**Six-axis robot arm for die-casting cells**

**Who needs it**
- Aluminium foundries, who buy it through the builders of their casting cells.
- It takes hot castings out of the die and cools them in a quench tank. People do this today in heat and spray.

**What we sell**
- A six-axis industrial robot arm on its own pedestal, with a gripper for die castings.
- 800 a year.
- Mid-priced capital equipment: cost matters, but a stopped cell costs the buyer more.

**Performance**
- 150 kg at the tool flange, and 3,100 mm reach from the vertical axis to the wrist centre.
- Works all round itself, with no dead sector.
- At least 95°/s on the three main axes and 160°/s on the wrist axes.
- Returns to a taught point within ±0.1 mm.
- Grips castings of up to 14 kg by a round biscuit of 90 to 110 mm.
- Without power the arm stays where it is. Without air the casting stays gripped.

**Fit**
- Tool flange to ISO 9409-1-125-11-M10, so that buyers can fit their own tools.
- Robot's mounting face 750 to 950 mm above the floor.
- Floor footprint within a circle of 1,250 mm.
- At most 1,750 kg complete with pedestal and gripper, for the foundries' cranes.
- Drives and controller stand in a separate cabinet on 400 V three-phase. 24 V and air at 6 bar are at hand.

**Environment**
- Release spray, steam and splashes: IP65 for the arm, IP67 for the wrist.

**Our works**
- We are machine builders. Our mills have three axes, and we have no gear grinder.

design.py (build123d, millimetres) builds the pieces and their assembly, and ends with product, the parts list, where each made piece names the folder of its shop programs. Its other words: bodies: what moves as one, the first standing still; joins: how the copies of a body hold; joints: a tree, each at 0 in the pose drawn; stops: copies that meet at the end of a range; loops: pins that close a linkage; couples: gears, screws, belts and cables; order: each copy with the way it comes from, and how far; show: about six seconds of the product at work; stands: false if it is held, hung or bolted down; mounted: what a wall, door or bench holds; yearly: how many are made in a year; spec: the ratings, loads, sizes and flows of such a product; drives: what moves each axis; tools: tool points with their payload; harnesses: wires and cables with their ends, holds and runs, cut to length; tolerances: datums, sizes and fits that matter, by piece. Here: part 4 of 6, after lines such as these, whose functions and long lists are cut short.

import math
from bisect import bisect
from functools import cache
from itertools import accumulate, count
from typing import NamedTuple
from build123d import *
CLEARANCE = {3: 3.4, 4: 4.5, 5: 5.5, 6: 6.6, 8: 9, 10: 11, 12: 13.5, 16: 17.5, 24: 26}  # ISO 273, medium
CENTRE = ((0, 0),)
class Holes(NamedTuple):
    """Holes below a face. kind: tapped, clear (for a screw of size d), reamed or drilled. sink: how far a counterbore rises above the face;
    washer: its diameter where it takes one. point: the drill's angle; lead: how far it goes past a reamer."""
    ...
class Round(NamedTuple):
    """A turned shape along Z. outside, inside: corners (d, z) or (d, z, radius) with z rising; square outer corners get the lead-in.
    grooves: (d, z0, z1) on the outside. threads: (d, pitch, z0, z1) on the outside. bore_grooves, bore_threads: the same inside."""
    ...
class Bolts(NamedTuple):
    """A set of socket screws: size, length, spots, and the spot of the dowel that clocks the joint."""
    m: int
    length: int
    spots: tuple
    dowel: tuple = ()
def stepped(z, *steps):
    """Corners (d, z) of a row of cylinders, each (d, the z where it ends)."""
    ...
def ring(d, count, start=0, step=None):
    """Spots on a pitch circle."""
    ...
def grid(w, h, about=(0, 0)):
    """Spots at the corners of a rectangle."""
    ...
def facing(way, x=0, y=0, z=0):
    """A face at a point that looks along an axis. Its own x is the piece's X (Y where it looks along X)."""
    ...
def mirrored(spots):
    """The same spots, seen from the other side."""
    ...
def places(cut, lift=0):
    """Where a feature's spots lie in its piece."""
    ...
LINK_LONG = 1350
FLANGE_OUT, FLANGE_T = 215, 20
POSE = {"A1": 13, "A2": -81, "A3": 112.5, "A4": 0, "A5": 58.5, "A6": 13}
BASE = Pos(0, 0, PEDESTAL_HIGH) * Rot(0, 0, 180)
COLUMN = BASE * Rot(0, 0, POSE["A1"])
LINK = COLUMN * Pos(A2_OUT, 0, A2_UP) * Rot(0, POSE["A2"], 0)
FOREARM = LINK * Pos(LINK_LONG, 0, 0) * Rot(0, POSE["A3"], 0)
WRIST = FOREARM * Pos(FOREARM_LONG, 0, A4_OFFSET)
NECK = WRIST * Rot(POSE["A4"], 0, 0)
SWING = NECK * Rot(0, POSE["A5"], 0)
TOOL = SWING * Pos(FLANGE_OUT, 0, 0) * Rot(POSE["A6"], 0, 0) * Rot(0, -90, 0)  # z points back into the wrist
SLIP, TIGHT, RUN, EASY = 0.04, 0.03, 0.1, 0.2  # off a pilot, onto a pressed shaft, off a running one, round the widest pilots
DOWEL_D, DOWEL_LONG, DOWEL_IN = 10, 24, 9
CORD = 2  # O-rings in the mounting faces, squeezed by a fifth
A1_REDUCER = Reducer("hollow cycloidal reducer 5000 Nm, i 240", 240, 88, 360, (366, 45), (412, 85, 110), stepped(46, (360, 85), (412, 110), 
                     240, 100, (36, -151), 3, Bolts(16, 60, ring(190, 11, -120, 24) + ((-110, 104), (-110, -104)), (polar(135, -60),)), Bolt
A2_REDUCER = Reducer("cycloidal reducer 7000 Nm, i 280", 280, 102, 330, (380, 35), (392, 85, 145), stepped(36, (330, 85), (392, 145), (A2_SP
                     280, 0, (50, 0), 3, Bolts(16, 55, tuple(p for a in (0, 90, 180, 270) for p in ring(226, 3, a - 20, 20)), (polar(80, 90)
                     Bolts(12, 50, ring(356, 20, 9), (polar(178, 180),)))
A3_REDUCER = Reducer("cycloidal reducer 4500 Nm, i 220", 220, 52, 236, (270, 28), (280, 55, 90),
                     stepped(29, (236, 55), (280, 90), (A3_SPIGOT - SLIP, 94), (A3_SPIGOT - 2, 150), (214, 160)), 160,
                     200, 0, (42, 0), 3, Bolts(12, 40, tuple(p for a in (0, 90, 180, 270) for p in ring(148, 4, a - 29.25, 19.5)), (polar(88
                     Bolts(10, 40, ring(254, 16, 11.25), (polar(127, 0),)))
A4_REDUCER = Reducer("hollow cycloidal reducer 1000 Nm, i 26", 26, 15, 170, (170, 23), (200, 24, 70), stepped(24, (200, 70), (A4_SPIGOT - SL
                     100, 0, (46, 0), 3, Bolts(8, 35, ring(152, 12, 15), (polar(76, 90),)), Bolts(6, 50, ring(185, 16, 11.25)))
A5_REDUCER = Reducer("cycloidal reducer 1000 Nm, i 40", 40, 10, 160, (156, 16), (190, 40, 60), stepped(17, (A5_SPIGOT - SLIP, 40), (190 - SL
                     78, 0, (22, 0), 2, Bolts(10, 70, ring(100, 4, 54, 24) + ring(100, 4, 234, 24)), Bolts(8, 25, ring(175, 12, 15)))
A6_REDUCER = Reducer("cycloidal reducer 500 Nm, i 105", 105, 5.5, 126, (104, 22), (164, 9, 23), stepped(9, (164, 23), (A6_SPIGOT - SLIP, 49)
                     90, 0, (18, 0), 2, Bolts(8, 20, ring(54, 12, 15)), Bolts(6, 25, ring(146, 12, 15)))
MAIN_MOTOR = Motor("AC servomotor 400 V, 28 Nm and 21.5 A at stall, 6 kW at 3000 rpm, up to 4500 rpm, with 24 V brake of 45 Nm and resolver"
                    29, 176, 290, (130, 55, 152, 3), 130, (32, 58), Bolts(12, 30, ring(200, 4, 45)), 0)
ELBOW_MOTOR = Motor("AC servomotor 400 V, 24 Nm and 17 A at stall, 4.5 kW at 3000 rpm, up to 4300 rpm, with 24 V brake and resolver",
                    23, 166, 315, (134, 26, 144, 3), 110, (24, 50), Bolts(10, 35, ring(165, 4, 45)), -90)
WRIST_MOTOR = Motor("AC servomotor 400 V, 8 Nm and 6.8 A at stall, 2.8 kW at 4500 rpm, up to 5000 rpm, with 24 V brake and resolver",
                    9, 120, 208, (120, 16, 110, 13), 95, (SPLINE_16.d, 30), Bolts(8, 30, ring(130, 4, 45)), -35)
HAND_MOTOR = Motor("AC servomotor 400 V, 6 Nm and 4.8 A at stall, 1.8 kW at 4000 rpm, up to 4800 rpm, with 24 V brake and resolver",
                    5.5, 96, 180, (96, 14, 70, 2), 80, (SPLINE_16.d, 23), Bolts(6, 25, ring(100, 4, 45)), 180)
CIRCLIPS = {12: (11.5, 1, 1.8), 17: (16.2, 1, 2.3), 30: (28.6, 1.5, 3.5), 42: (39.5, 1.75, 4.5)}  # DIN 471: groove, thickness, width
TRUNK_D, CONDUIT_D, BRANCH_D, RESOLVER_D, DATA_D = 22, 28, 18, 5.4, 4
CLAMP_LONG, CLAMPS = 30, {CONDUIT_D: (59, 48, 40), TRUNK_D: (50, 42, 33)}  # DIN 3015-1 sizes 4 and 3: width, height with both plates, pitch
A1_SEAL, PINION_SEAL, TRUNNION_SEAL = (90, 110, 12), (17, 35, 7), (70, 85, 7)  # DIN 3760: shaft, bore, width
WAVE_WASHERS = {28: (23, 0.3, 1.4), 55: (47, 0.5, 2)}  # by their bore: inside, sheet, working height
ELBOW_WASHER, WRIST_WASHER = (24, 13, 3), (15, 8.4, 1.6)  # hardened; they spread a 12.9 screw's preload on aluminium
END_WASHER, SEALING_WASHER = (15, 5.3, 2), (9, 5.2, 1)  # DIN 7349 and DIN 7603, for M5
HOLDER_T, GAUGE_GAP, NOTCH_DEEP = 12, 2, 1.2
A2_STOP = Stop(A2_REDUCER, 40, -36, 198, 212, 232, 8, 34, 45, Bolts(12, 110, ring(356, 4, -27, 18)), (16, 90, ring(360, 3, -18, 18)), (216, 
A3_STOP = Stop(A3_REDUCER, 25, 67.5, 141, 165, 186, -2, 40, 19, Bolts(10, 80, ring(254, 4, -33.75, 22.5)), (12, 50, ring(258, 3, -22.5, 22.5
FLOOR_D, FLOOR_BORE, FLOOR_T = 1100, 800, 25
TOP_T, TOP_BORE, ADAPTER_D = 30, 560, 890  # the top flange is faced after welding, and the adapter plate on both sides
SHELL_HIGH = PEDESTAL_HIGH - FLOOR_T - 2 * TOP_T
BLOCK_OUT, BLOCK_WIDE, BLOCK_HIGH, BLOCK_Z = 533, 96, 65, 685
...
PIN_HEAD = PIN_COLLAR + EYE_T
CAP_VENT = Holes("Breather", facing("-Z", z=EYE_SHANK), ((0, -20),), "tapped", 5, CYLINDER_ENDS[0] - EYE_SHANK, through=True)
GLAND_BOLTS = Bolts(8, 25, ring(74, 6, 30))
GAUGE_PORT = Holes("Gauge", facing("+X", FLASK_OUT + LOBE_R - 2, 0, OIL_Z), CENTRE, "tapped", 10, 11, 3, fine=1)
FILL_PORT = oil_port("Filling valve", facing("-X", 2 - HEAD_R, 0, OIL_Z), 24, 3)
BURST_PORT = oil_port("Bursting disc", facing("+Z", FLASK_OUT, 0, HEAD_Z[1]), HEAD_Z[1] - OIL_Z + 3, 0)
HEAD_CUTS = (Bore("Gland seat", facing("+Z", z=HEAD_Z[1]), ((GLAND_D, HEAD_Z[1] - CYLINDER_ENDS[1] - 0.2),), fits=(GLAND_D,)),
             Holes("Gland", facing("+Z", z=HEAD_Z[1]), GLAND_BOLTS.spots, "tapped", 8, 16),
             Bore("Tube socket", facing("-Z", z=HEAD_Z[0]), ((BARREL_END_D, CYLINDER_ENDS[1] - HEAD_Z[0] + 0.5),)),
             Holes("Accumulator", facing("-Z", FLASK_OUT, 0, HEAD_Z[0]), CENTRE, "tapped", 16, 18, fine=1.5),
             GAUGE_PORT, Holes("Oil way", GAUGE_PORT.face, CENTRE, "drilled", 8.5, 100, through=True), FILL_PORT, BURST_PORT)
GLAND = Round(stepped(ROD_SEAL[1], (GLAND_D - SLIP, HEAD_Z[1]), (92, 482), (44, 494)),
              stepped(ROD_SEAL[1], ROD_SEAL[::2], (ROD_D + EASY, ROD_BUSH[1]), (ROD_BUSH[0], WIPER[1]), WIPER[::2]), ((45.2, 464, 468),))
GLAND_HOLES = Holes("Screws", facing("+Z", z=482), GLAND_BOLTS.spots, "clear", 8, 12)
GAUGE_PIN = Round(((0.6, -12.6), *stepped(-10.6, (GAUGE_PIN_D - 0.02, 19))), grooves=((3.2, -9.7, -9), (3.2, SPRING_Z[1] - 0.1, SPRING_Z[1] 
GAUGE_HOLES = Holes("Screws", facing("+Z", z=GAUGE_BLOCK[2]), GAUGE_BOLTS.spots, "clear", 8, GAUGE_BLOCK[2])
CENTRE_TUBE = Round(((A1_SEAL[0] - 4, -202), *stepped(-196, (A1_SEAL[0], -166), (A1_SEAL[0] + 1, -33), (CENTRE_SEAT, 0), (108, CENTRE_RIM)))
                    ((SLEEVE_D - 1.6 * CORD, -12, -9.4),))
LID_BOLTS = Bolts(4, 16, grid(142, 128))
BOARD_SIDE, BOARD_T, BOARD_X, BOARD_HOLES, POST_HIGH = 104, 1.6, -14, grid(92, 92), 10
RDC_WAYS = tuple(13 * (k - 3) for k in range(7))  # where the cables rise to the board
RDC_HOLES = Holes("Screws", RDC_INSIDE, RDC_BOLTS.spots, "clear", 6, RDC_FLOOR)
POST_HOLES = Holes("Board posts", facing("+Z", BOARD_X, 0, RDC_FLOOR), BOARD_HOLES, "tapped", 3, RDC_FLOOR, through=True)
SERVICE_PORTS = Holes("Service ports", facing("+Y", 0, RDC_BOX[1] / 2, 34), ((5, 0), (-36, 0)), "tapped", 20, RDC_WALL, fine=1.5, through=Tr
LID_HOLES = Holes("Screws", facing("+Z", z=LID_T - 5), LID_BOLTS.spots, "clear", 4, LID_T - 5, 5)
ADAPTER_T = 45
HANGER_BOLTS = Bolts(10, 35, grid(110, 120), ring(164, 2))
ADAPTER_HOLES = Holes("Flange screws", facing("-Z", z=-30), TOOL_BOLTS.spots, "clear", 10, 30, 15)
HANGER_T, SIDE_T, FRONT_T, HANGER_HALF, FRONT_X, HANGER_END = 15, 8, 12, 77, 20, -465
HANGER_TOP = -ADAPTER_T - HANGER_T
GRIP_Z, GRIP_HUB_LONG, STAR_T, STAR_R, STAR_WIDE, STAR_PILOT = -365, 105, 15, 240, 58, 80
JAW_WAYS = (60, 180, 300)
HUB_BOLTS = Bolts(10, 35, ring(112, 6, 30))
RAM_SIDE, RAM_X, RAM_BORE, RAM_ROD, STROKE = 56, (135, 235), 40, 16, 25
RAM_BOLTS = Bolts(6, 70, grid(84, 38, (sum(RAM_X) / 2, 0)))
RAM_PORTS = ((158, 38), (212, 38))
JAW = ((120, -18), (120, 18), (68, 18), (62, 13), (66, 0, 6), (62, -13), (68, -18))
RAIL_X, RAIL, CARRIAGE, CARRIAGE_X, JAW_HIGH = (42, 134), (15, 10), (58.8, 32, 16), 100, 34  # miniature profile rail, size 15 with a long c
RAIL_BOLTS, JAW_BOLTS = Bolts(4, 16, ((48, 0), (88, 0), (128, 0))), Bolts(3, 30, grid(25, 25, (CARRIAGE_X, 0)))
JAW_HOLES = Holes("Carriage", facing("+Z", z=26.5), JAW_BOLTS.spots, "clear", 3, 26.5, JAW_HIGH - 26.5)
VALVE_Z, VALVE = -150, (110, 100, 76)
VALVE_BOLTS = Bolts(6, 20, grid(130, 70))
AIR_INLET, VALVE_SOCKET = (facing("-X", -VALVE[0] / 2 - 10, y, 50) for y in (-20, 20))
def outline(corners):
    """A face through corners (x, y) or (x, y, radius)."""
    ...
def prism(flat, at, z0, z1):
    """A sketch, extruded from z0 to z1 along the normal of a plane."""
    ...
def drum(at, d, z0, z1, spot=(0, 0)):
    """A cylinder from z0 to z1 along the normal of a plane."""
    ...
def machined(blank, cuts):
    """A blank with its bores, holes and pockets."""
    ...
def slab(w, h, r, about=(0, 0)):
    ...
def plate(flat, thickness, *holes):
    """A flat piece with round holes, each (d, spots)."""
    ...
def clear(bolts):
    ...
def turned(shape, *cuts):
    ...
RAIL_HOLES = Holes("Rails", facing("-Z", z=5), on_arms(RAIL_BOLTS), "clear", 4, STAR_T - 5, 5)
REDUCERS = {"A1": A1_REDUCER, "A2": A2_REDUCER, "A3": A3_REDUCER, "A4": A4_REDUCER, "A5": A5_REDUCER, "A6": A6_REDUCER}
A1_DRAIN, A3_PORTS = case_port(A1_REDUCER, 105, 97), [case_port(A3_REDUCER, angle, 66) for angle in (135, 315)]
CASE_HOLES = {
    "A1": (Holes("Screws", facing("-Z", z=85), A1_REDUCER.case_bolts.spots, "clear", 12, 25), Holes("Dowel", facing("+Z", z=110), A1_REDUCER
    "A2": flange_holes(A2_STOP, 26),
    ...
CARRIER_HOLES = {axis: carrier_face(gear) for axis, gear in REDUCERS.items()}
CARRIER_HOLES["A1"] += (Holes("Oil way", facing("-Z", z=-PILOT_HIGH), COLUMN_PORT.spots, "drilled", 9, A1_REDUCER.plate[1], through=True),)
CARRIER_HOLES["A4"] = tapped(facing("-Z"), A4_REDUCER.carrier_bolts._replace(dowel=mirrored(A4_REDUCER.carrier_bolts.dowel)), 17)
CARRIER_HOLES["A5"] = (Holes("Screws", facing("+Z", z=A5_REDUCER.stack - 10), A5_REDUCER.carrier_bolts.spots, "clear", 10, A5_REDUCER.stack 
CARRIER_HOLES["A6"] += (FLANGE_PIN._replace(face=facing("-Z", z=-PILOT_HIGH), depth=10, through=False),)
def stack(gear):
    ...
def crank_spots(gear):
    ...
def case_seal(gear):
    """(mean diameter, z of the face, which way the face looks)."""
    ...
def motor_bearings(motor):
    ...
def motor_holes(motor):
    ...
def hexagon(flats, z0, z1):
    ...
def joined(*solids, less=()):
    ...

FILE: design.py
def make_earth_bar():
    """Its terminals' clamping screws stand out of the top."""
    high = EARTH_BAR[2]
    return joined(plate(Rectangle(*EARTH_BAR[:2]), high, clear(EARTH_BAR_BOLTS)), *(drum(Plane.XY, 5.5, high, high + 4, (0, y)) for y in EARTH_WAYS))


def make_cable_entry():
    plug, rim = (slab(RDC_SLOT[0] + 2 * more, RDC_SLOT[1] + 2 * more, 6 + more) for more in (TIGHT, 2))
    ways = [drum(Plane.XY, d, 0, 10, (0, y)) for d, y in zip([RESOLVER_D] * 6 + [DATA_D], RDC_WAYS)]
    return joined(prism(plug, Plane.XY, 0, RDC_FLOOR), prism(rim, Plane.XY, RDC_FLOOR, RDC_FLOOR + 1.5), less=ways)


def make_motor_socket():
    """With the two levers that latch the hood."""
    levers = [prism(outline(((side * 14, 8, 3), (side * 38, 8, 3), (side * 38, 42, 3), (side * 26, 42, 3))), Plane.YZ, x, x + 3) for side in (1, -1) for x in (-24, 21)]
    return joined(plate(slab(44, 113, 4), 4, (CLEARANCE[4], grid(*X30_GRID))), prism(slab(43, 92, 5), Plane.XY, 4, 28), prism(slab(34, 82, 4), Plane.XY, -22, 0), *levers,
                  less=[prism(slab(43 + EASY, 93, 5), Plane.XY, 28, 50)])


def trailing(d, start, straight, radius, sweep_angle):
    """The first length of a cable that leaves along Z and droops toward +Y."""
    with BuildPart() as cable:
        with BuildLine(Plane.YZ):
            lead = Line((0, start), (0, start + straight))
            JernArc(lead @ 1, lead % 1, radius, -sweep_angle)
        with BuildSketch(Plane.XY.offset(start)):
            Circle(d / 2)
        sweep()
    return cable.part


def make_motor_cable():
    return joined(prism(slab(43, 92, 5), Plane.XY, 28, 78), hexagon(40, 78, 92), drum(Plane.XY, 34, 92, 104), trailing(23, 100, 50, 115, 80))


def make_data_socket():
    return turned(Round(stepped(-22, (X31_D, 0), (30, 4), (22, 22))))


def make_data_cable():
    return joined(drum(Plane.XY, 27, 8, 84), trailing(10, 80, 34, 36, 80), less=[drum(Plane.XY, 22, 8, 22)])


def make_jaw_cylinder():
    axis = facing("+X", z=RAM_SIDE / 2)
    with BuildPart() as cylinder:
        add(prism(slab(RAM_SIDE, RAM_SIDE, 3), axis, *RAM_X))
        with BuildSketch(axis.offset(RAM_X[0] + 14), axis.offset(RAM_X[1] - 15)):  # seams of the end covers
            Rectangle(RAM_SIDE + 2, RAM_SIDE + 2)
            RectangleRounded(RAM_SIDE - 2, RAM_SIDE - 2, 2, mode=Mode.SUBTRACT)
        extrude(amount=1, mode=Mode.SUBTRACT)
        add(drum(axis, 24, RAM_X[1], RAM_X[1] + 12))  # the check valve
        for x, y in RAM_PORTS:
            add([drum(facing("+Y", x, 0, RAM_SIDE / 2), 9, 20, y), drum(Plane.XY, 12, 12, RAM_SIDE / 2 + 7, (x, y))])
        add([drum(axis, RAM_BORE, RAM_X[0] + 30, RAM_X[0] + 30 + STROKE + 15), drum(axis, RAM_ROD + RUN, RAM_X[0], RAM_X[0] + 30)], mode=Mode.SUBTRACT)
        add([drum(Plane.XY, CLEARANCE[6], 0, RAM_SIDE, spot) for spot in RAM_BOLTS.spots], mode=Mode.SUBTRACT)
    return cylinder.part


def make_jaw_piston():
    axis, piston = facing("+X", z=RAM_SIDE / 2), RAM_X[0] + 30 + STROKE
    return joined(drum(axis, 12, JAW[0][0] - 16, JAW[0][0]), drum(axis, RAM_ROD, JAW[0][0], piston), drum(axis, RAM_BORE - RUN, piston, piston + 15))


def rail_section(play=0):
    w, h = RAIL[0] / 2 + play, RAIL[1] + play
    half = ((w, 0), (w, 5.5), (w - 1.2, 6.5), (w - 1.2, 7.5), (w, 8.5), (w, h))
    return outline((*half, *((-y, z) for y, z in half[::-1])))


RAIL_THREADS = Holes("Screws", facing("-Z"), RAIL_BOLTS.spots, "tapped", 4, 7.5, through=True)
CARRIAGE_THREADS = Holes("Screws", facing("+Z", z=CARRIAGE[2]), JAW_BOLTS.spots, "tapped", 3, 4.5, through=True)


def make_jaw_rail():
    return machined(prism(rail_section(), Plane.YZ, *RAIL_X), (RAIL_THREADS,))


def make_jaw_carriage():
    block = joined(prism(slab(*CARRIAGE[:2], 1, (CARRIAGE_X, 0)), Plane.XY, 4, CARRIAGE[2]), less=[prism(rail_section(0.02), Plane.YZ, *RAIL_X)])
    return machined(block, (CARRIAGE_THREADS,))


def make_valve_block():
    w, h, deep = VALVE
    return joined(plate(slab(146, 90, 6), 10, clear(VALVE_BOLTS)), prism(slab(w, h, 6), Plane.XY, 0, deep), turned(Round(stepped(deep - 2, (96, deep + 12), (30, deep + 24), (16, deep + 36)))),
                  drum(AIR_INLET, 14, -12, 0), drum(VALVE_SOCKET, 12, -12, 0))


def make_nut(d, flats, high):
    return joined(hexagon(flats, 0, high), less=[drum(Plane.XY, d, 0, high)])


def make_end_cap():
    return turned(Round(stepped(0, (NECK_MOUTH + 3 * TIGHT, 8)), ((NECK_MOUTH - 5, 0), (NECK_MOUTH - 5, 5.5), (0, 5.5))))


# ---------------------------------------------------------------- Where the copies stand, and what they move with
AT, BODIES = {}, {"base": []}


def fit(piece, moves_with, *where):
    """Places copies of a piece on a body, and gives their names."""
    first = len(AT.setdefault(piece, [])) + 1
    AT[piece] += where
    names = [f"{piece}-{first + k}" for k in range(len(where))]
    BODIES.setdefault(moves_with, []).extend(names)
    return names


def on(frame, cut, lift=0):
    return [frame * place for place in places(cut, lift)]


def spotted(frame, spots, z=0):
    return [frame * Pos(x, y, z) for x, y in spots]


def up(z):
    return Pos(0, 0, z)


def turn(angle):
    return Rot(0, 0, angle)


def point(frame, *p):
    return [round(v, 4) for v in (frame * Pos(*p)).position] if p else point(frame, 0, 0, 0)


def way(frame, *v):
    return [round(c, 7) for c in (frame * Pos(*(v or (0, 0, 1)))).position - frame.position]


def mesh(angle, teeth, toward, other):
    """The angle of a gear that meshes with one at that angle."""
    return toward + 180 + 180 / other - (angle - toward) * teeth / other


FLIP = Rot(180, 0, 0)
ORDER, JOINS, SCREWS = [], [], {}
# Socket screws are of class 12.9. All threads get locking compound, which seals them too; the faces of oil rooms get flange sealant.


def put(steps, names, frame=None, travel=120):
    """A step of the order: the copies come in against the frame's Z."""
    steps.append({"put": names, **({"from": way(frame), "travel": travel} if frame and steps else {})})
    return names


def mount(steps, piece, moves_with, *where, side=None, travel=120):
    """Places copies and puts them in, along their own Z unless another side is given."""
    return put(steps, fit(piece, moves_with, *where), side or where[0], travel)


def group(steps, name, inner, frame, travel):
    steps.append({"group": name, "steps": inner})
    put(steps, ["@" + name], frame, travel)


def join(kind, names, *others):
    JOINS.extend([a, b, kind] for a in names for other in others for b in other)


def screw(steps, moves_with, bolts, where, at_once=24, beyond=5):
    name = f"Screw M{bolts.m}x{bolts.length}"
    SCREWS[name] = bolts[:2]
    for k in range(0, len(where), at_once):
        mount(steps, name, moves_with, *where[k:k + at_once], travel=bolts.length + beyond)


def dowel(steps, moves_with, frame, spots, held_by):
    """A dowel that stands out of a face along the frame's Z. It is m6 in H7, and drawn size on size"""
    join("press", mount(steps, "Dowel", moves_with, *spotted(frame, spots, -DOWEL_IN), travel=30), held_by)


def circlip(steps, d, moves_with, frame, shaft):
    join("snap", mount(steps, f"Circlip {d}", moves_with, frame, travel=8), shaft)


def end_screw(steps, moves_with, frame):
    """A thick washer and a screw that clamp a gear to its shaft."""
    mount(steps, "End washer", moves_with, frame, travel=8)
    screw(steps, moves_with, END_SCREW, [frame * up(END_WASHER[2])])


def bearing(steps, name, inner_body, outer_body, frame, side=None, travel=60):
    rings = fit(f"Bearing {name} inner", inner_body, frame), fit(f"Bearing {name} outer", outer_body, frame)
    put(steps, rings[0] + rings[1], side or frame, travel)
    return rings


def reducer(steps, axis, carrier_body, carrier_at, case_body, case_at, input_body, side, input_turn=0):
    gear, inner = REDUCERS[axis], stack(REDUCERS[axis])
    wide, (_, z, looks) = min(inner.z[2] - inner.z[1], inner.z[5] - inner.z[4]), case_seal(gear)
    names = fit(f"{axis} reducer case", case_body, case_at) + fit(f"{axis} reducer carrier", carrier_body, carrier_at)
    names += fit(f"{axis} reducer input", input_body, carrier_at * Pos(gear.pinion[1], 0) * turn(input_turn))
    names += fit(f"{axis} reducer crank", carrier_body, *spotted(carrier_at, crank_spots(gear)))
    names += fit(f"{axis} reducer disc", carrier_body, *(carrier_at * up(z + 0.3) for z in (inner.z[2], (inner.z[2] + inner.z[4]) / 2)))
    names += fit(f"{axis} main bearing", case_body, case_at * up(inner.z[1]), case_at * up(inner.z[5] - wide))
    names += fit(f"{axis} lip seal", case_body, case_at) + fit(f"{axis} case seal", case_body, case_at * up(z - looks * 0.3 * CORD))
    put(steps, names, side, 260)
    return names[:1], names[1:2], names[2:3]


def servo(steps, name, motor, fixed_body, rotor_body, seat, rotor_turn=0, cage_body=None):
    names = [n for part in ("housing", "stator", "brake", "resolver") for n in fit(f"{name} {part}", fixed_body, seat)]
    names += fit(f"{name} rotor", rotor_body, seat * turn(rotor_turn)) + fit(f"{name} seal", fixed_body, seat * up(0.3 * CORD))
    for z, moves_with in zip(motor_bearings(motor), (cage_body or fixed_body, fixed_body)):
        names += fit(f"{name} ball cage", moves_with, seat * up(z))
    put(steps, names, seat, 320)
    screw(steps, fixed_body, motor.bolts, on(seat, motor_holes(motor)))


def clamp(steps, piece, moves_with, frame, bore):
    _, high, pitch = CLAMPS[bore]
    mount(steps, piece, moves_with, frame, travel=60)
    screw(steps, moves_with, Bolts(6, 10 * round(high / 10 + 1), ()), spotted(frame, ring(pitch, 2, 90), high))


def fittings(steps, piece, moves_with, frame, *ports):
    return [name for port in ports for name in mount(steps, piece, moves_with, *on(frame, port), travel=30)]


def gauge(steps, moves_with, frame, port):
    """A gauge cartridge with its sprung pin."""
    inner, at = [], frame * port.face.location
    plunger, clips = [], [at * up(z + 0.1) for _, z, _ in GAUGE_PIN.grooves]
    pin = mount(plunger, "Gauge pin", moves_with, at)
    join("snap", mount(plunger, "Gauge clip", moves_with, clips[1], side=at * RIGHT, travel=8), pin)
    for piece in ("Zero cartridge", "Gauge spring"):
        mount(inner, piece, moves_with, at, travel=40)
    group(inner, f"{port.name} pin", plunger, at, 40)
    join("snap", mount(inner, "Gauge clip", moves_with, clips[0], side=at * RIGHT, travel=8), pin)
    group(steps, f"{port.name} gauge", inner, at, 20)
    mount(steps, "Gauge cap", moves_with, at, travel=14)


def stop_segment(steps, axis, stop, case_at, case):
    """The segment goes on from the side, and its dowels are driven through the case's flange."""
    inner, at = [], case_at * turn(stop.angle) * up(stop.z)
    segment = mount(inner, f"{axis} stop", "link arm", at)
    fittings(inner, "Buffer", "link arm", at, *stop.buffers())
    join("press", mount(inner, "Notch stud", "link arm", at * turn(stop.notch[1]) * Pos(stop.notch[0], 0) * FLIP, travel=20), segment)
    group(steps, f"{axis} end stop", inner, at * ALONG, 120)
    (d, long, spots), rear = stop.dowel, stop.gear.flange[2] - stop.z
    join("press", mount(steps, f"Dowel {d}x{long}", "link arm", *spotted(at, spots, rear - long - 0.5), travel=long + 5), segment, case)


def case_screws(stop, holes):
    screw(ORDER, "link arm", stop.gear.case_bolts, on(LINK, holes._replace(spots=[spot for spot in holes.spots if not stop.takes(spot)])))
    screw(ORDER, "link arm", stop.bolts, on(LINK, holes._replace(spots=stop.on_case(stop.bolts.spots))))


# Pedestal: fillet welds all round
FLOOR = Location()
floor = mount(ORDER, "Floor flange", "base", FLOOR)
shell = mount(ORDER, "Pedestal shell", "base", up(FLOOR_T))
join("weld", shell, floor, mount(ORDER, "Top flange", "base", up(FLOOR_T + SHELL_HIGH)), mount(ORDER, "Pedestal block", "base", up(BLOCK_Z), side=AGAINST))
adapter = mount(ORDER, "Adapter plate", "base", BASE * up(-TOP_T))
# The pins are tight in the plate and free in the base; the round one is drawn size on size
round_pin, flat_pin = spotted(BASE, BASE_PINS[::2], -20)
PIN_LINE = math.degrees(math.atan2(*BASE_PINS[0][::-1]))
join("press", mount(ORDER, "Locating pin", "base", round_pin) + mount(ORDER, "Flat-sided pin", "base", flat_pin * turn(PIN_LINE)), adapter)
mount(ORDER, "Cable tray", "base", BASE)

# Base and A1
base = mount(ORDER, "Base", "base", BASE)
mount(ORDER, "Hold-down washer", "base", *spotted(BASE, BASE_BOLTS, FOOT_T - 2), travel=20)
mount(ORDER, "Hold-down bolt", "base", *spotted(BASE, BASE_BOLTS, FOOT_T + 2), travel=90)
fittings(ORDER, "Oil plug", "base", BASE, SUMP_DRAIN)
join("press", mount(ORDER, "A1 shaft seal", "base", BASE * up(SUMP_FLOOR - A1_SEAL[2])), base)
CHANNEL = BASE * Pos(STOP_X, 0, BOX_TOP - STOP_DEEP)
steps, SLIDER = [], CHANNEL * Pos(0, STOP_AT, 0.1)
slider = mount(steps, "Drag stop", "drag stop", SLIDER)
join("glue", fittings(steps, "Crush tube", "drag stop", SLIDER, *CRUSH_SEATS), slider)
group(ORDER, "drag stop", steps, BASE, 120)
mount(ORDER, "Base cover", "base", BASE * up(BOX_TOP))
screw(ORDER, "base", COVER_BOLTS, spotted(BASE, COVER_BOLTS.spots, BOX_TOP + COVER_T))
block = mount(ORDER, "Gauge block", "base", BASE * Pos(*GAUGE_AT))
screw(ORDER, "base", GAUGE_BOLTS, on(BASE * Pos(*GAUGE_AT), GAUGE_HOLES))
join("press", mount(ORDER, "Notch post", "base", BASE * Pos(*GAUGE_AT) * up(GAUGE_BLOCK[2]) * turn(GAUGE_WAY)), block)
dowel(ORDER, "base", BASE * up(BELL_TOP), mirrored(A1_REDUCER.case_bolts.dowel), base)
case, carrier, _ = reducer(ORDER, "A1", "column", COLUMN * A1_SEAT.location, "base", BASE * A1_SEAT.location, "A1 rotor", BASE)
screw(ORDER, "base", A1_REDUCER.case_bolts, on(BASE * A1_SEAT.location, CASE_HOLES["A1"][0]))
fittings(ORDER, "Oil plug", "base", BASE * A1_SEAT.location, A1_DRAIN)
dowel(ORDER, "column", COLUMN * up(COLUMN_FOOT), mirrored(A1_REDUCER.carrier_bolts.dowel), carrier)

# Column and A2
mount(ORDER, "A1 input seal", "column", COLUMN * Pos(A1_REDUCER.pinion[1], 0, COLUMN_FOOT + 0.4 * CORD))
column = mount(ORDER, "Column", "column", COLUMN)
screw(ORDER, "column", A1_REDUCER.carrier_bolts, on(COLUMN, A1_CARRIER_HOLES))
steps, CENTRE_AT = [], COLUMN * FLOOR_SEAT.location
centre = mount(steps, "Centre tube", "column", CENTRE_AT)
mount(steps, "Centre tube seal", "column", CENTRE_AT * up(sum(CENTRE_TUBE.grooves[0][1:]) / 2) * FLIP, travel=30)
join("press", mount(steps, "Cable sleeve", "column", CENTRE_AT, travel=230), centre)
group(ORDER, "centre tube", steps, COLUMN, 210)
join("press", centre, column)
fittings(ORDER, "Oil plug", "column", COLUMN, COLUMN_PORT)
gauge(ORDER, "column", COLUMN, A1_ZERO)
gauge(ORDER, "column", COLUMN, A2_ZERO)
screw(ORDER, "column", EARTH_SCREW, on(COLUMN, COLUMN_EARTH))
A2_CASE = LINK * facing("-Y", 0, A2_FACE).location
steps = []
case, carrier, _ = reducer(steps, "A2", "column", COLUMN * A2_SEAT.location, "link arm", A2_CASE, "A2 rotor", A2_CASE)
dowel(steps, "column", COLUMN * A2_SEAT.location * FLIP, mirrored(A2_REDUCER.carrier_bolts.dowel), carrier)
dowel(steps, "link arm", A2_CASE * up(A2_REDUCER.flange[2]), A2_REDUCER.case_bolts.dowel, case)
stop_segment(steps, "A2", A2_STOP, A2_CASE, case)
group(ORDER, "A2 gear unit", steps, A2_CASE, 200)
screw(ORDER, "column", A2_REDUCER.carrier_bolts, on(COLUMN, A2_CARRIER_HOLES))
MOTOR_AT = {"A1": COLUMN * A1_MOTOR_SEAT.location, "A2": COLUMN * A2_MOTOR_SEAT.location * turn(180), "A3": FOREARM * A3_MOTOR_SEAT.location * turn(90),
            "A4": FOREARM * REAR_FACE.location * Pos(A4_LINE[0], -SHAFT_UP) * turn(90), "A5": FOREARM * REAR_FACE.location * Pos(A5_LINE[0], -SHAFT_UP) * turn(90),
            "A6": WRIST * ALONG * turn(A5_WAY + 180) * HOUSING_REAR.location}
servo(ORDER, "Main motor", MAIN_MOTOR, "column", "A1 rotor", MOTOR_AT["A1"])
servo(ORDER, "Main motor", MAIN_MOTOR, "column", "A2 rotor", MOTOR_AT["A2"], 180)

# Link arm and A3
link = mount(ORDER, "Link arm", "link arm", LINK, side=A2_CASE, travel=200)
case_screws(A2_STOP, A2_CASE_HOLES)
fittings(ORDER, "Oil plug", "link arm", LINK, LINK_PORTS, HEAD_PLUG)

screw(ORDER, "link arm", EARTH_SCREW, on(LINK, LINK_EARTH))
A3_CASE = LINK * facing("-Y", LINK_LONG, A3_FACE).location
steps = []
case, carrier, _ = reducer(steps, "A3", "forearm", FOREARM * A3_SEAT.location, "link arm", A3_CASE, "A3 rotor", A3_CASE)
dowel(steps, "forearm", FOREARM * A3_SEAT.location * FLIP, mirrored(A3_REDUCER.carrier_bolts.dowel), carrier)
dowel(steps, "link arm", A3_CASE * up(A3_REDUCER.flange[2]), A3_REDUCER.case_bolts.dowel, case)
stop_segment(steps, "A3", A3_STOP, A3_CASE, case)
fittings(steps, "Oil plug", "link arm", A3_CASE, *A3_PORTS)
group(ORDER, "A3 gear unit", steps, A3_CASE * FLIP, 200)
case_screws(A3_STOP, A3_CASE_HOLES)
steps = []
mount(steps, "Forearm", "forearm", FOREARM)
gauge(steps, "forearm", FOREARM, A3_ZERO)
group(ORDER, "arm", steps, A3_CASE * FLIP, 120)
mount(ORDER, "Elbow washer", "forearm", *on(FOREARM, A3_CARRIER_HOLES), travel=30)
screw(ORDER, "forearm", A3_REDUCER.carrier_bolts, on(FOREARM, A3_CARRIER_HOLES, ELBOW_WASHER[2]))
servo(ORDER, "Elbow motor", ELBOW_MOTOR, "forearm", "A3 rotor", MOTOR_AT["A3"], -90)
screw(ORDER, "forearm", EARTH_SCREW, on(FOREARM, ARM_EARTH))
screw(ORDER, "base", EARTH_SCREW, on(BASE, BASE_EARTH))
BEFORE_CABLES = fittings(ORDER, "Oil plug", "forearm", FOREARM, ARM_PORT, ARM_PLUG)[-1]

# The cable set goes in through the open box and up the centre tube. Its tail is wired and clamped to the connector plate, which then slides in; the other clamps follow
PLATE, SHELF = BASE * facing("-X", BOX_BACK).location, BASE * BASE_CLAMP.location
X30, X31, EARTH = (PLATE * Pos(*spot, PLATE_T) for spot in (X30_AT, X31_AT, EARTH_AT))
steps = []
join("weld", mount(steps, "Connector plate", "base", PLATE), mount(steps, "Clamp shelf", "base", SHELF * up(-SHELF_T), side=PLATE * FLIP))
put(steps, fit("Motor socket", "base", X30) + fit("Motor cable", "base", X30), X30)
screw(steps, "base", X30_BOLTS, spotted(PLATE, X30_BOLTS.spots, PLATE_T + 4))
mount(steps, "Data socket", "base", X31)
mount(steps, "Data socket nut", "base", X31 * up(-PLATE_T) * FLIP)
screw(steps, "base", Bolts(8, 25, CENTRE), [EARTH * up(-PLATE_T) * FLIP])
for z in (0, EARTH_NUT):  # the cell's earth lead goes between the two
    mount(steps, "Earth nut", "base", EARTH * up(z))
BAR = SHELF * Pos(EARTH_BAR_X, 0)
mount(steps, "Earth bar", "base", BAR, travel=30)
screw(steps, "base", EARTH_BAR_BOLTS, spotted(BAR, EARTH_BAR_BOLTS.spots, EARTH_BAR[2]))
clamp(steps, "Trunk clamp", "base", SHELF, TRUNK_D)
group(ORDER, "connector module", steps, PLATE, 180)
screw(ORDER, "base", PLATE_BOLTS, spotted(PLATE, PLATE_BOLTS.spots, PLATE_T))
mount(ORDER, "Data cable", "base", X31)
BRACKET_AT = COLUMN * BRACKET_SEAT.location * up(STANDOFF)
mount(ORDER, "Standoff", "column", *spotted(BRACKET_AT, BRACKET_BOLTS.spots, -STANDOFF), travel=20)
ORDER.append({"put": fit("Cable bracket", "column", BRACKET_AT), "path": [way(COLUMN, 0, 0, 20), way(COLUMN, 35, 0, 60), way(COLUMN, 0, 0, 320)]})
screw(ORDER, "column", BRACKET_BOLTS, spotted(BRACKET_AT, BRACKET_BOLTS.spots, BRACKET_T))
A1_COLLAR = BRACKET_AT * up(BRACKET_T) * turn(90)
mount(ORDER, "Trunk collar", "column", A1_COLLAR, travel=40)
screw(ORDER, "column", COLLAR_BOLTS._replace(length=40), spotted(A1_COLLAR, COLLAR_BOLTS.spots, COLLAR[2]))
clamp(ORDER, "Conduit clamp", "column", COLUMN * TAIL_CLAMP.location, CONDUIT_D)
for pad in LINK_CLAMPS:
    clamp(ORDER, "Conduit clamp", "link arm", LINK * pad.location, CONDUIT_D)
mount(ORDER, "Conduit collar", "forearm", FOREARM * INLET.location, travel=30)
screw(ORDER, "forearm", COLLAR_BOLTS, spotted(FOREARM * INLET.location, COLLAR_BOLTS.spots, COLLAR[2]))
mount(ORDER, "Branch clip", "forearm", FOREARM * ARM_CLIP.location)
screw(ORDER, "forearm", Bolts(6, 12, CENTRE), [FOREARM * ARM_CLIP.location * up(2)])

# Wrist neck with its two concentric shafts
AXIS, BACKWARD = NECK * ALONG, NECK * AGAINST
inner = []
a6_shaft = mount(inner, "A6 shaft", "A6 shaft", AXIS)
rings = [fit(f"Bearing 5901 {part}", moves_with, AXIS * up(NEEDLE_SEAT)) for part, moves_with in (("inner", "A6 shaft"), ("cage", "A6 cage"), ("outer", "A5 tube"))]
put(inner, sum(rings, []), AXIS, 30)
join("press", rings[0], a6_shaft)
mount(inner, "Shim", "A6 shaft", AXIS * up(-SMALL_BACK))
mount(inner, "Small bevel", "A6 shaft", BACKWARD, side=AXIS)
end_screw(inner, "A6 shaft", AXIS * up(-SMALL_BEVEL.hub[1]))
outer = []
a5_tube = mount(outer, "A5 tube", "A5 tube", AXIS)
front = bearing(outer, "6006", "A5 tube", "neck", AXIS * up(TUBE_FRONT_SEAT))
mount(outer, "Large shim", "A5 tube", AXIS * up(TUBE_FRONT_SEAT + 13))
mount(outer, "Bevel spacer", "A5 tube", AXIS)
mount(outer, "Large bevel", "A5 tube", BACKWARD, side=AXIS)
mount(outer, "Large shim", "A5 tube", AXIS * up(-LARGE_BEVEL.hub[1]))
circlip(outer, 30, "A5 tube", AXIS * up(-LARGE_FRONT), a5_tube)
group(outer, "A6 shaft", inner, AXIS, 520)
neck_steps = []
neck = mount(neck_steps, "Wrist neck", "neck", NECK)
group(neck_steps, "wrist shafts", outer, AXIS, 580)
mount(neck_steps, "Wave washer 55", "neck", BACKWARD * up(-TUBE_REAR_SEAT - WAVE_WASHERS[55][2]), travel=200)
rear = bearing(neck_steps, "6006", "A5 tube", "neck", BACKWARD * up(-TUBE_REAR_SEAT), travel=200)
join("press", front[0] + rear[0] + rings[2], a5_tube)
join("press", mount(neck_steps, "End cap", "neck", AXIS * up(NECK_FRONT - 8)), neck)
circlip(neck_steps, 30, "A5 tube", BACKWARD * up(13 - TUBE_REAR_SEAT), a5_tube)

# Swing housing with the gear train to A6
wrist = []
swing = mount(wrist, "Swing housing", "swing", SWING)
SIDEWAYS = SWING * RIGHT
join("press", mount(wrist, "Trunnion seal", "swing", SIDEWAYS * up(FORK_HALF)), swing)
trunnion = bearing(wrist, "61814", "neck", "swing", SIDEWAYS * up(TRAIN_FLOOR - 10))
group(wrist, "neck", neck_steps, BACKWARD, 200)
IDLER_WAY = math.degrees(math.atan2(IDLER_AT[1], IDLER_AT[0]))
FIRST_TURN = POSE["A5"] + 180 / SMALL_BEVEL.teeth
IDLER_TURN = mesh(FIRST_TURN, TRAIN_TEETH, IDLER_WAY, TRAIN_TEETH)
SECOND_TURN = mesh(IDLER_TURN, TRAIN_TEETH, -IDLER_WAY, TRAIN_TEETH)
CROSS = (("first cross shaft", SIDEWAYS * turn(FIRST_TURN), "neck", NECK * RIGHT), ("second cross shaft", SIDEWAYS * Pos(TRAIN_APART, 0) * turn(SECOND_TURN), "swing", SIDEWAYS * Pos(TRAIN_APART, 0)))
for moving, frame, fixed, seat in CROSS:
    steps = []
    mount(steps, "Cartridge", fixed, seat)
    low = bearing(steps, "6001", moving, fixed, frame * up(CROSS_BEARINGS[0]), frame * FLIP)
    shaft = mount(steps, "Cross shaft", moving, frame)
    mount(steps, "Wave washer 28", fixed, seat * up(CROSS_BEARINGS[1] - WAVE_WASHERS[28][2]))
    high = bearing(steps, "6001", moving, fixed, frame * up(CROSS_BEARINGS[1]))
    join("press", low[0] + high[0], shaft)
    mount(steps, "Shim", moving, frame * up(SMALL_BACK) * FLIP)
    mount(steps, "Small bevel", moving, frame, side=frame * FLIP)
    end_screw(steps, moving, frame * up(SMALL_BEVEL.hub[1]) * FLIP)
    group(wrist, moving, steps, seat, 100)
    screw(wrist, fixed, CARTRIDGE_BOLTS, on(seat, CARTRIDGE_HOLES))
    mount(wrist, "Train gear", moving, frame)
    end_screw(wrist, moving, frame * up(TRAIN_TOP))
join("press", trunnion[0], ["Cartridge-1"])
IDLER_AXIS = SIDEWAYS * Pos(*IDLER_AT)
stud = mount(wrist, "Idler stud", "swing", IDLER_AXIS)
join("press", trunnion[1] + stud, swing)
steps = []
idler = mount(steps, "Idler", "idler", IDLER_AXIS * turn(IDLER_TURN))
rings = bearing(steps, "6001", "swing", "idler", IDLER_AXIS * up(TRAIN_TOP - 8))
join("press", rings[0], stud)
join("press", rings[1], idler)
group(wrist, "idler", steps, SIDEWAYS, 40)
circlip(wrist, 12, "swing", IDLER_AXIS * up(TRAIN_TOP), stud)
mount(wrist, "Train gasket", "swing", SIDEWAYS * up(RIGHT_FACE))
mount(wrist, "Train cover", "swing", SIDEWAYS * up(RIGHT_FACE + SQUEEZED))
screw(wrist, "swing", TRAIN_BOLTS, on(SIDEWAYS * up(RIGHT_FACE + SQUEEZED), TRAIN_COVER_HOLES))
fittings(wrist, "Oil plug", "swing", SIDEWAYS * up(RIGHT_FACE + SQUEEZED), TRAIN_PORTS)

# A5 and A6 reducers
A5_CASE, A5_TURN = SWING * A5_SEAT.location, 180 / LARGE_BEVEL.teeth
steps = []
_, _, shaft = reducer(steps, "A5", "neck", NECK * A5_SEAT.location, "swing", A5_CASE, "A5 input", A5_CASE, A5_TURN)
mount(steps, "Large shim", "A5 input", NECK * LEFT * up(LARGE_BEVEL.hub[2]), side=SIDEWAYS)
mount(steps, "Large bevel", "A5 input", NECK * LEFT * turn(A5_TURN), side=SIDEWAYS)
mount(steps, "Large shim", "A5 input", NECK * LEFT * up(LARGE_FRONT), side=SIDEWAYS)
circlip(steps, 30, "A5 input", NECK * LEFT * up(LARGE_FRONT) * FLIP, shaft)
group(wrist, "A5 gear unit", steps, A5_CASE, 120)
screw(wrist, "neck", A5_REDUCER.carrier_bolts, on(NECK * A5_SEAT.location, CARRIER_HOLES["A5"][0]))
screw(wrist, "swing", A5_REDUCER.case_bolts, on(A5_CASE, CASE_HOLES["A5"][0]))
mount(wrist, "Dome seal", "swing", SWING * LEFT * up(LEFT_FACE + 0.4 * DOME_CORD))
mount(wrist, "Dome cover", "swing", SWING * LEFT)
mount(wrist, "Sealing washer", "swing", *on(SWING * LEFT, DOME_HOLES), travel=30)
screw(wrist, "swing", DOME_BOLTS, on(SWING * LEFT, DOME_HOLES, SEALING_WASHER[2]))
mount(wrist, "Oil plug", "swing", SWING * LEFT * up(DOME.outside[-1][1]), travel=30)
A6_CASE, A6_TURN = SWING * facing("-X", FLANGE_OUT - FLANGE_T).location, 180 / SMALL_BEVEL.teeth - SECOND_TURN
A6_APEX = SWING * Pos(TRAIN_APART, 0) * ALONG * turn(A6_TURN)
steps = []
_, carrier, _ = reducer(steps, "A6", "flange", TOOL * up(FLANGE_T), "swing", A6_CASE, "A6 input", A6_CASE, 90 + POSE["A6"] - A6_TURN)
mount(steps, "Shim", "A6 input", A6_APEX * up(SMALL_BACK) * FLIP)
mount(steps, "Small bevel", "A6 input", A6_APEX, side=TOOL)
end_screw(steps, "A6 input", A6_APEX * up(SMALL_BEVEL.hub[1]) * FLIP)
group(wrist, "A6 gear unit", steps, A6_APEX, 100)
screw(wrist, "swing", A6_REDUCER.case_bolts, on(A6_CASE, CASE_HOLES["A6"][0]))
join("press", mount(wrist, "Dowel 6x16", "flange", *on(TOOL, FLANGE_PIN, -16.5), travel=20), carrier)
mount(wrist, "Flange seal", "flange", TOOL * up(FLANGE_SEAT - 0.4 * CORD), side=A6_APEX)
flange = mount(wrist, "Tool flange", "flange", TOOL, side=A6_APEX)
screw(wrist, "flange", A6_REDUCER.carrier_bolts, on(TOOL, FLANGE_HOLES))
fittings(wrist, "Oil plug", "swing", SWING, SWING_PORT, *SWING_PLUGS)
HOLDER = SWING * HOLDER_SEAT.location
mount(wrist, "Gauge holder", "swing", HOLDER)
screw(wrist, "swing", HOLDER_BOLTS, spotted(HOLDER, HOLDER_BOLTS.spots, HOLDER_T))
gauge(wrist, "swing", SWING, A5_ZERO)
gauge(wrist, "swing", HOLDER, A6_ZERO)

# A4 reducer and input housing
LINE, A4_CASE = WRIST * ALONG, WRIST * NECK_SEAT.location
steps = []
case, carrier, shaft = reducer(steps, "A4", "neck", NECK * NECK_SEAT.location, "forearm", A4_CASE, "A4 input", A4_CASE)
dowel(steps, "neck", NECK * NECK_SEAT.location * FLIP, mirrored(A4_REDUCER.carrier_bolts.dowel), carrier)
join("press", mount(steps, "Notch post", "forearm", on(A4_CASE, CASE_HOLES["A4"][1])[0] * turn(A4_GAUGE[1]), travel=20), case)
mount(steps, "A4 gear", "A4 input", AXIS * up(A4_GEAR_X), side=BACKWARD)
circlip(steps, 42, "A4 input", BACKWARD * up(-A4_GEAR_X), shaft)
group(neck_steps, "A4 gear unit", steps, BACKWARD, 200)
screw(neck_steps, "neck", A4_REDUCER.carrier_bolts, spotted(AXIS, A4_REDUCER.carrier_bolts.spots, NECK_BACK + NECK_FLANGE[1]), 3)
fittings(neck_steps, "Oil plug", "neck", NECK, NECK_PORT)
gauge(neck_steps, "neck", NECK, A4_ZERO)
circlip(wrist, 30, "A5 tube", BACKWARD * up(-A5_GEAR_X - GEAR_WIDE - CIRCLIPS[30][1]), a5_tube)
mount(wrist, "A5 gear", "A5 tube", AXIS * up(A5_GEAR_X), side=BACKWARD)
circlip(wrist, 30, "A5 tube", BACKWARD * up(-A5_GEAR_X), a5_tube)
mount(wrist, "A6 coupling", "A6 shaft", AXIS, side=BACKWARD)
LINE_TURN = {"A4": mesh(0, A4_TEETH, A4_WAY, PINION_TEETH), "A5": mesh(0, A5_TEETH, A5_WAY, PINION_TEETH)}
LINE_AT = {axis: LINE * Pos(*spot) * turn(LINE_TURN[axis]) for axis, spot in (("A4", A4_LINE), ("A5", A5_LINE))}
steps = []
housing = mount(steps, "Input housing", "forearm", LINE)
liners = {axis: mount(steps, f"{axis} liner", "forearm", frame, side=BACKWARD, travel=80) for axis, frame in LINE_AT.items()}
join("press", housing, *liners.values())
group(wrist, "input housing", steps, BACKWARD, 140)
screw(wrist, "forearm", A4_REDUCER.case_bolts, on(A4_CASE, CASE_HOLES["A4"][0]), 4)
fittings(wrist, "Oil plug", "forearm", LINE, HOUSING_PORT)
for axis, frame in LINE_AT.items():
    steps, moving = [], f"{axis} shaft"
    shaft = mount(steps, f"{axis} pinion", moving, frame)
    front = bearing(steps, "6003", moving, "forearm", frame * up(PINION_SHOULDER[axis] - 10), BACKWARD, 100)
    mount(steps, f"{axis} spacer", moving, frame, side=BACKWARD)
    rear = bearing(steps, "6003", moving, "forearm", frame * up(PINION_REAR), BACKWARD)
    circlip(steps, 17, moving, frame * up(PINION_REAR) * FLIP, shaft)
    join("press", front[0] + rear[0], shaft)
    join("press", front[1] + rear[1], liners[axis])
    group(wrist, f"{axis} pinion", steps, BACKWARD, 100)
    join("snap", mount(wrist, "Bore circlip 35", "forearm", frame * up(LINER_GROOVE[1]), side=BACKWARD, travel=45), liners[axis])
    join("press", mount(wrist, "Pinion seal", "forearm", frame * up(HOUSING_BACK), side=BACKWARD, travel=40), liners[axis])
servo(wrist, "Hand motor", HAND_MOTOR, "forearm", "A6 shaft", MOTOR_AT["A6"], A5_WAY + 180)
dowel(wrist, "forearm", LINE * HOUSING_REAR.location, mirrored(WRIST_BOLTS.dowel), housing)
group(ORDER, "wrist", wrist, LINE, 240)
for k in range(0, len(WRIST_BOLTS.spots), 4):
    mount(ORDER, "Wrist washer", "forearm", *on(LINE, WRIST_HOLES)[k:k + 4], travel=60)
screw(ORDER, "forearm", WRIST_BOLTS, on(LINE, WRIST_HOLES, WRIST_WASHER[2]), 4, 50)
mount(ORDER, "Arm hatch", "forearm", FOREARM * HATCH.location)
screw(ORDER, "forearm", HATCH_BOLTS, spotted(FOREARM * HATCH.location, HATCH_BOLTS.spots, HATCH_T))

# Long shafts, laser-welded, and the rear motors
for axis, frame in LINE_AT.items():
    steps, moving = [], f"{axis} shaft"
    rear_end, front_end = frame * up(SHAFT_ENDS[0]), frame * up(SHAFT_ENDS[1]) * FLIP
    shaft = mount(steps, "Shaft tube", moving, rear_end * up(REAR_FLANGE))
    shaft_neck = mount(steps, "Shaft neck", moving, front_end * up(FRONT_FLANGE), side=frame)
    join("weld", shaft, shaft_neck, mount(steps, "Rear hub", moving, rear_end, side=front_end))
    join("weld", shaft_neck, mount(steps, "Shaft hub", moving, front_end, side=frame))
    group(ORDER, f"{axis} long shaft", steps, BACKWARD, 1020)
    servo(ORDER, "Wrist motor", WRIST_MOTOR, "forearm", moving, MOTOR_AT[axis], -90 - LINE_TURN[axis], "A5 cage" if axis == "A5" else None)

# Counterbalance: the head is fillet-welded to the tube, square to the eye with cap and eye screwed home; the cap comes off again for honing
REAR_EYE = COLUMN * Pos(PIVOT.origin.X, BALANCER_Y, PIVOT.origin.Z)
FRONT_EYE = LINK * Pos(LEVER_AT[0], BALANCER_Y, LEVER_AT[1])
SPAN = (REAR_EYE.inverse() * FRONT_EYE).position
CYLINDER = REAR_EYE * Plane((0, 0, 0), x_dir=(-SPAN.Z, 0, SPAN.X), z_dir=SPAN).location
PISTON_AT = CYLINDER * up(SPAN.length)
balancer = []


def eye(moving, frame, fixed):
    seat = frame * LEFT * turn(-90) * up(-EYE_T / 2)
    names = mount(balancer, "Balancer eye", moving, seat, side=frame * FLIP, travel=30)
    join("press", bearing(balancer, "GE40", fixed, moving, seat)[1], names)


barrel = mount(balancer, "Cylinder tube", "cylinder", CYLINDER)
join("weld", barrel, mount(balancer, "Cylinder head", "cylinder", CYLINDER))
mount(balancer, "Cylinder cap", "cylinder", CYLINDER, side=CYLINDER * FLIP)
eye("cylinder", CYLINDER, "column")
fittings(balancer, "Breather", "cylinder", CYLINDER, CAP_VENT)
steps = []
mount(steps, "Piston rod", "rod", PISTON_AT)
mount(steps, "Piston collar", "rod", PISTON_AT, side=CYLINDER * FLIP)
inner = []
for piece in ("Piston", "Guide ring", "Piston seal"):
    mount(inner, piece, "rod", PISTON_AT, travel=30)
group(steps, "piston with its rings", inner, CYLINDER * FLIP, 60)
group(balancer, "piston", steps, CYLINDER, 420)
steps = []
gland = mount(steps, "Gland", "cylinder", CYLINDER)
join("press", mount(steps, "Rod seal", "cylinder", CYLINDER, side=CYLINDER * FLIP) + mount(steps, "Rod bush", "cylinder", CYLINDER) + mount(steps, "Wiper", "cylinder", CYLINDER), gland)
mount(steps, "Gland seal", "cylinder", CYLINDER * up(sum(GLAND.grooves[0][1:]) / 2) * FLIP, travel=30)
group(balancer, "gland", steps, CYLINDER, 140)
screw(balancer, "cylinder", GLAND_BOLTS, on(CYLINDER, GLAND_HOLES))
steps = []
gaiter = mount(steps, "Gaiter", "cylinder", CYLINDER)
join("clamp", mount(steps, "Gaiter clamp", "cylinder", CYLINDER, side=CYLINDER * FLIP, travel=20), gaiter)
join("clamp", mount(steps, "Cuff clamp", "cylinder", CYLINDER, travel=20), gaiter)
join("press", gaiter, gland)
group(balancer, "gaiter", steps, CYLINDER, 120)
fittings(balancer, "Accumulator", "cylinder", CYLINDER, HEAD_CUTS[3])
fittings(balancer, "Pressure gauge", "cylinder", CYLINDER, GAUGE_PORT)
fittings(balancer, "Filling valve", "cylinder", CYLINDER, FILL_PORT)
fittings(balancer, "Bursting disc", "cylinder", CYLINDER, BURST_PORT)
eye("rod", PISTON_AT * FLIP, "link arm")
PIVOTS = {"column": COLUMN * PIVOT.location, "link arm": LINK * CRANK.location}
for fixed, frame in PIVOTS.items():
    mount(ORDER, "Thrust ring", fixed, frame, travel=30)
group(ORDER, "counterbalance", balancer, CYLINDER * ALONG, 200)
for fixed, frame in PIVOTS.items():
    ORDER.append({"put": fit("Balancer pin", fixed, frame), "path": [way(frame, 0, 0, 82), way(COLUMN, -150, 0, 300)]})
    screw(ORDER, fixed, Bolts(10, 90, CENTRE), [frame * up(PIN_HEAD - 4)])

# Electronics box; the split entry closes round the cables beside the board
RDC = COLUMN * RDC_SEAT.location
box = mount(ORDER, "Electronics box", "column", RDC)
screw(ORDER, "column", RDC_BOLTS, on(RDC, RDC_HOLES))
fittings(ORDER, "Service cap", "column", RDC, SERVICE_PORTS)
fittings(ORDER, "Board post", "column", RDC, POST_HOLES)
mount(ORDER, "Resolver board", "column", RDC * Pos(BOARD_X, 0, RDC_FLOOR + POST_HIGH) * turn(180))
screw(ORDER, "column", Bolts(3, 8, ()), on(RDC, POST_HOLES, POST_HIGH + BOARD_T))
join("press", mount(ORDER, "Cable entry", "column", RDC * Pos(RDC_SLOT_X, 0)), box)
mount(ORDER, "Box gasket", "column", RDC * up(RDC_BOX[2]))
mount(ORDER, "Box lid", "column", RDC * up(RDC_BOX[2] + SQUEEZED))
screw(ORDER, "column", LID_BOLTS, on(RDC * up(RDC_BOX[2] + SQUEEZED), LID_HOLES))

# Gripper; its hanger is fillet-welded
BELOW, FRONT = TOOL * FLIP, TOOL * facing("+X", FRONT_X).location
dowel(ORDER, "flange", BELOW, TOOL_BOLTS.dowel, flange)
dowel(ORDER, "flange", BELOW * up(ADAPTER_T), HANGER_BOLTS.dowel, mount(ORDER, "Tool adapter", "flange", TOOL, side=BELOW))
screw(ORDER, "flange", TOOL_BOLTS, on(TOOL, ADAPTER_HOLES))
steps = []
top = mount(steps, "Hanger top", "flange", TOOL * up(HANGER_TOP))
front = mount(steps, "Hanger front", "flange", FRONT * up(-FRONT_T), side=BELOW)
join("weld", mount(steps, "Hanger side", "flange", *(TOOL * RIGHT * up(y) for y in (HANGER_HALF, -HANGER_HALF - SIDE_T)), side=BELOW), top, front)
join("weld", front, top)
join("weld", mount(steps, "Hanger strap", "flange", TOOL * RIGHT * up(-HANGER_HALF - 2 * SIDE_T), side=TOOL * LEFT, travel=20), ["Hanger side-2"])
group(ORDER, "hanger", steps, BELOW, 60)
screw(ORDER, "flange", HANGER_BOLTS, spotted(BELOW, HANGER_BOLTS.spots, -HANGER_TOP))
GRIP = FRONT * Pos(0, GRIP_Z)
mount(ORDER, "Gripper hub", "flange", GRIP)
screw(ORDER, "flange", HUB_BOLTS, spotted(GRIP * FLIP, HUB_BOLTS.spots, FRONT_T))
VALVE_AT = FRONT * Pos(0, VALVE_Z)
mount(ORDER, "Valve block", "flange", VALVE_AT)
screw(ORDER, "flange", VALVE_BOLTS, spotted(VALVE_AT, VALVE_BOLTS.spots, 10))
steps, STAR = [], GRIP * up(GRIP_HUB_LONG + STAR_T)
mount(steps, "Gripper star", "flange", STAR * up(-STAR_T))
for k, angle in enumerate(JAW_WAYS, 1):
    put(steps, fit("Jaw rail", "flange", STAR * turn(angle)) + fit("Jaw carriage", f"jaw {k}", STAR * turn(angle)), STAR)
screw(steps, "flange", RAIL_BOLTS, on(STAR * up(-STAR_T), RAIL_HOLES))
group(ORDER, "star", steps, STAR, 120)
screw(ORDER, "flange", HUB_BOLTS, spotted(STAR, HUB_BOLTS.spots))

for k, angle in enumerate(JAW_WAYS, 1):
    steps, frame = [], STAR * turn(angle)
    put(steps, fit("Jaw cylinder", "flange", frame) + fit("Jaw piston", f"jaw {k}", frame))
    mount(steps, "Jaw", f"jaw {k}", frame * up(CARRIAGE[2]), side=frame * AGAINST, travel=30)
    group(ORDER, f"jaw {k}", steps, STAR, 80)
    screw(ORDER, "flange", RAM_BOLTS, spotted(frame, RAM_BOLTS.spots, RAM_SIDE))
    screw(ORDER, f"jaw {k}", JAW_BOLTS, on(frame * up(CARRIAGE[2]), JAW_HOLES))

# ---------------------------------------------------------------- Wiring
# The controller, with its drives, brake outputs and stop circuit, stands in a cabinet of its own; its stop button cuts the drives and drops the brakes.
#   400 V three-phase, from six drives by X30: A1 and A2 motors 21.5 A, A3 17 A, A4 and A5 6.8 A, A6 4.8 A at stall torque, and 2.5 times that for a second;
#   the phases of A1 to A3 take the socket's nine 40 A contacts, and those of A4 to A6 with their earths twelve of 10 A. At the axes' full speeds, 4,200 to 4,800 rpm, the windings give back 330 to 360 V
#   24 V brake rail, by the other twelve contacts of X30: 2 A to each spring brake of A1 and A2 and 1 A to each of the other four, beside the motor's phases
#   24 V 0.2 A and RS-485, by X31: the resolver board, which feeds and reads each motor's resolver and temperature sensor by a cable of its own
#   3.3 V from that board: the two service sockets, for the mastering probe and a reference switch
#   24 V and air at 6 bar for the gripper's valve block: by a cable and a hose from the cell's own hose pack, which is left out; each valve drives one jaw
# Earth: from the frame of X30 by the stud to the earth bar, and from there by a conductor each to base, column, link arm, forearm and the motors of A1 to A3
# Through A1 all motor leads are single PTFE cores, greased and loose in a braid. The 420 along the axis, should it take all 185 degrees, twists them by 440 degrees a metre, and the thickest
# bear 545. Beyond the collar, those of A3 to A6 go on as screened cables, earthed at the motors' plugs, since they share the arm's conduit with the resolvers' cables
MOTORS = {"A1": (MAIN_MOTOR, "Main motor {}-1", 6, 21.5), "A2": (MAIN_MOTOR, "Main motor {}-2", 6, 21.5), "A3": (ELBOW_MOTOR, "Elbow motor {}-1", 4, 17),
          "A4": (WRIST_MOTOR, "Wrist motor {}-1", 1, 6.8), "A5": (WRIST_MOTOR, "Wrist motor {}-2", 1, 6.8), "A6": (HAND_MOTOR, "Hand motor {}-1", 1, 4.8)}  # mm2, A
JACKETS = {"A3": ("4x4+2x1", 11), "A4": ("6x1", 8.1), "A5": ("6x1", 8.1), "A6": ("6x1", 8.1)}  # cores, across
HEAVY_AMPS, LIGHT_AMPS, BRAKE_MM2, BOND = 40, 10, 1, "6 mm2 green-yellow PTFE"
DATA_NETS, SERVICE_NETS = ("+24V", "GND", "DATA_A", "DATA_B"), ("PROBE", "REFERENCE")
DIN_47100 = ("white", "brown", "green", "yellow", "grey", "pink", "blue", "red", "black")


def resolver_nets(axis):
    """Four twisted pairs, and the screen's drain wire."""
    return "EXC_P", "EXC_N", f"{axis}_SIN_P", f"{axis}_SIN_N", f"{axis}_COS_P", f"{axis}_COS_N", f"{axis}_TEMP", "GND", "SCREEN"


def plug(copy, by, frame, **more):
    return {"on": copy, "by": by, "at": point(frame), "out": way(frame), "row": way(frame, 1, 0, 0), **more}


def lug(copy, frame, angle):
    """A ring lug under a screw's head; its wire leaves at an angle from the frame's X."""
    return plug(copy, "ring M8", frame * turn(angle) * ALONG, row=way(frame))


def terminal(first, last):
    """Ways of the earth bar."""
    return plug("Earth bar-1", "ferrule", BAR * Pos(EARTH_BAR[0] / 2, (EARTH_WAYS[first] + EARTH_WAYS[last]) / 2, EARTH_BAR[2] / 2) * ALONG, pitch=EARTH_WAYS[1] - EARTH_WAYS[0], after="Earth bar-1")


def hold(copy, frame):
    return {**({"by": copy, "after": copy} if copy else {}), "at": point(frame), "along": way(frame)}


def led(frame, *points):
    return [point(frame, *p) for p in points]


def to_board(k, *points):
    """The way to socket k of the resolver board, up through the cable entry, which grips and seals it."""
    return [*led(COLUMN, *points), point(RDC, RDC_SLOT_X, RDC_WAYS[k - 1], -35), f"entry {k}", 150, point(RDC, 12, RDC_WAYS[k - 1], 62), f"J{k}"]


THROUGH_CLAMP, THROUGH_COLLAR = up(CLAMPS[CONDUIT_D][1] / 2) * ALONG, up(COLLAR[2] / 2)
INSERT = X30 * FLIP * up(22)
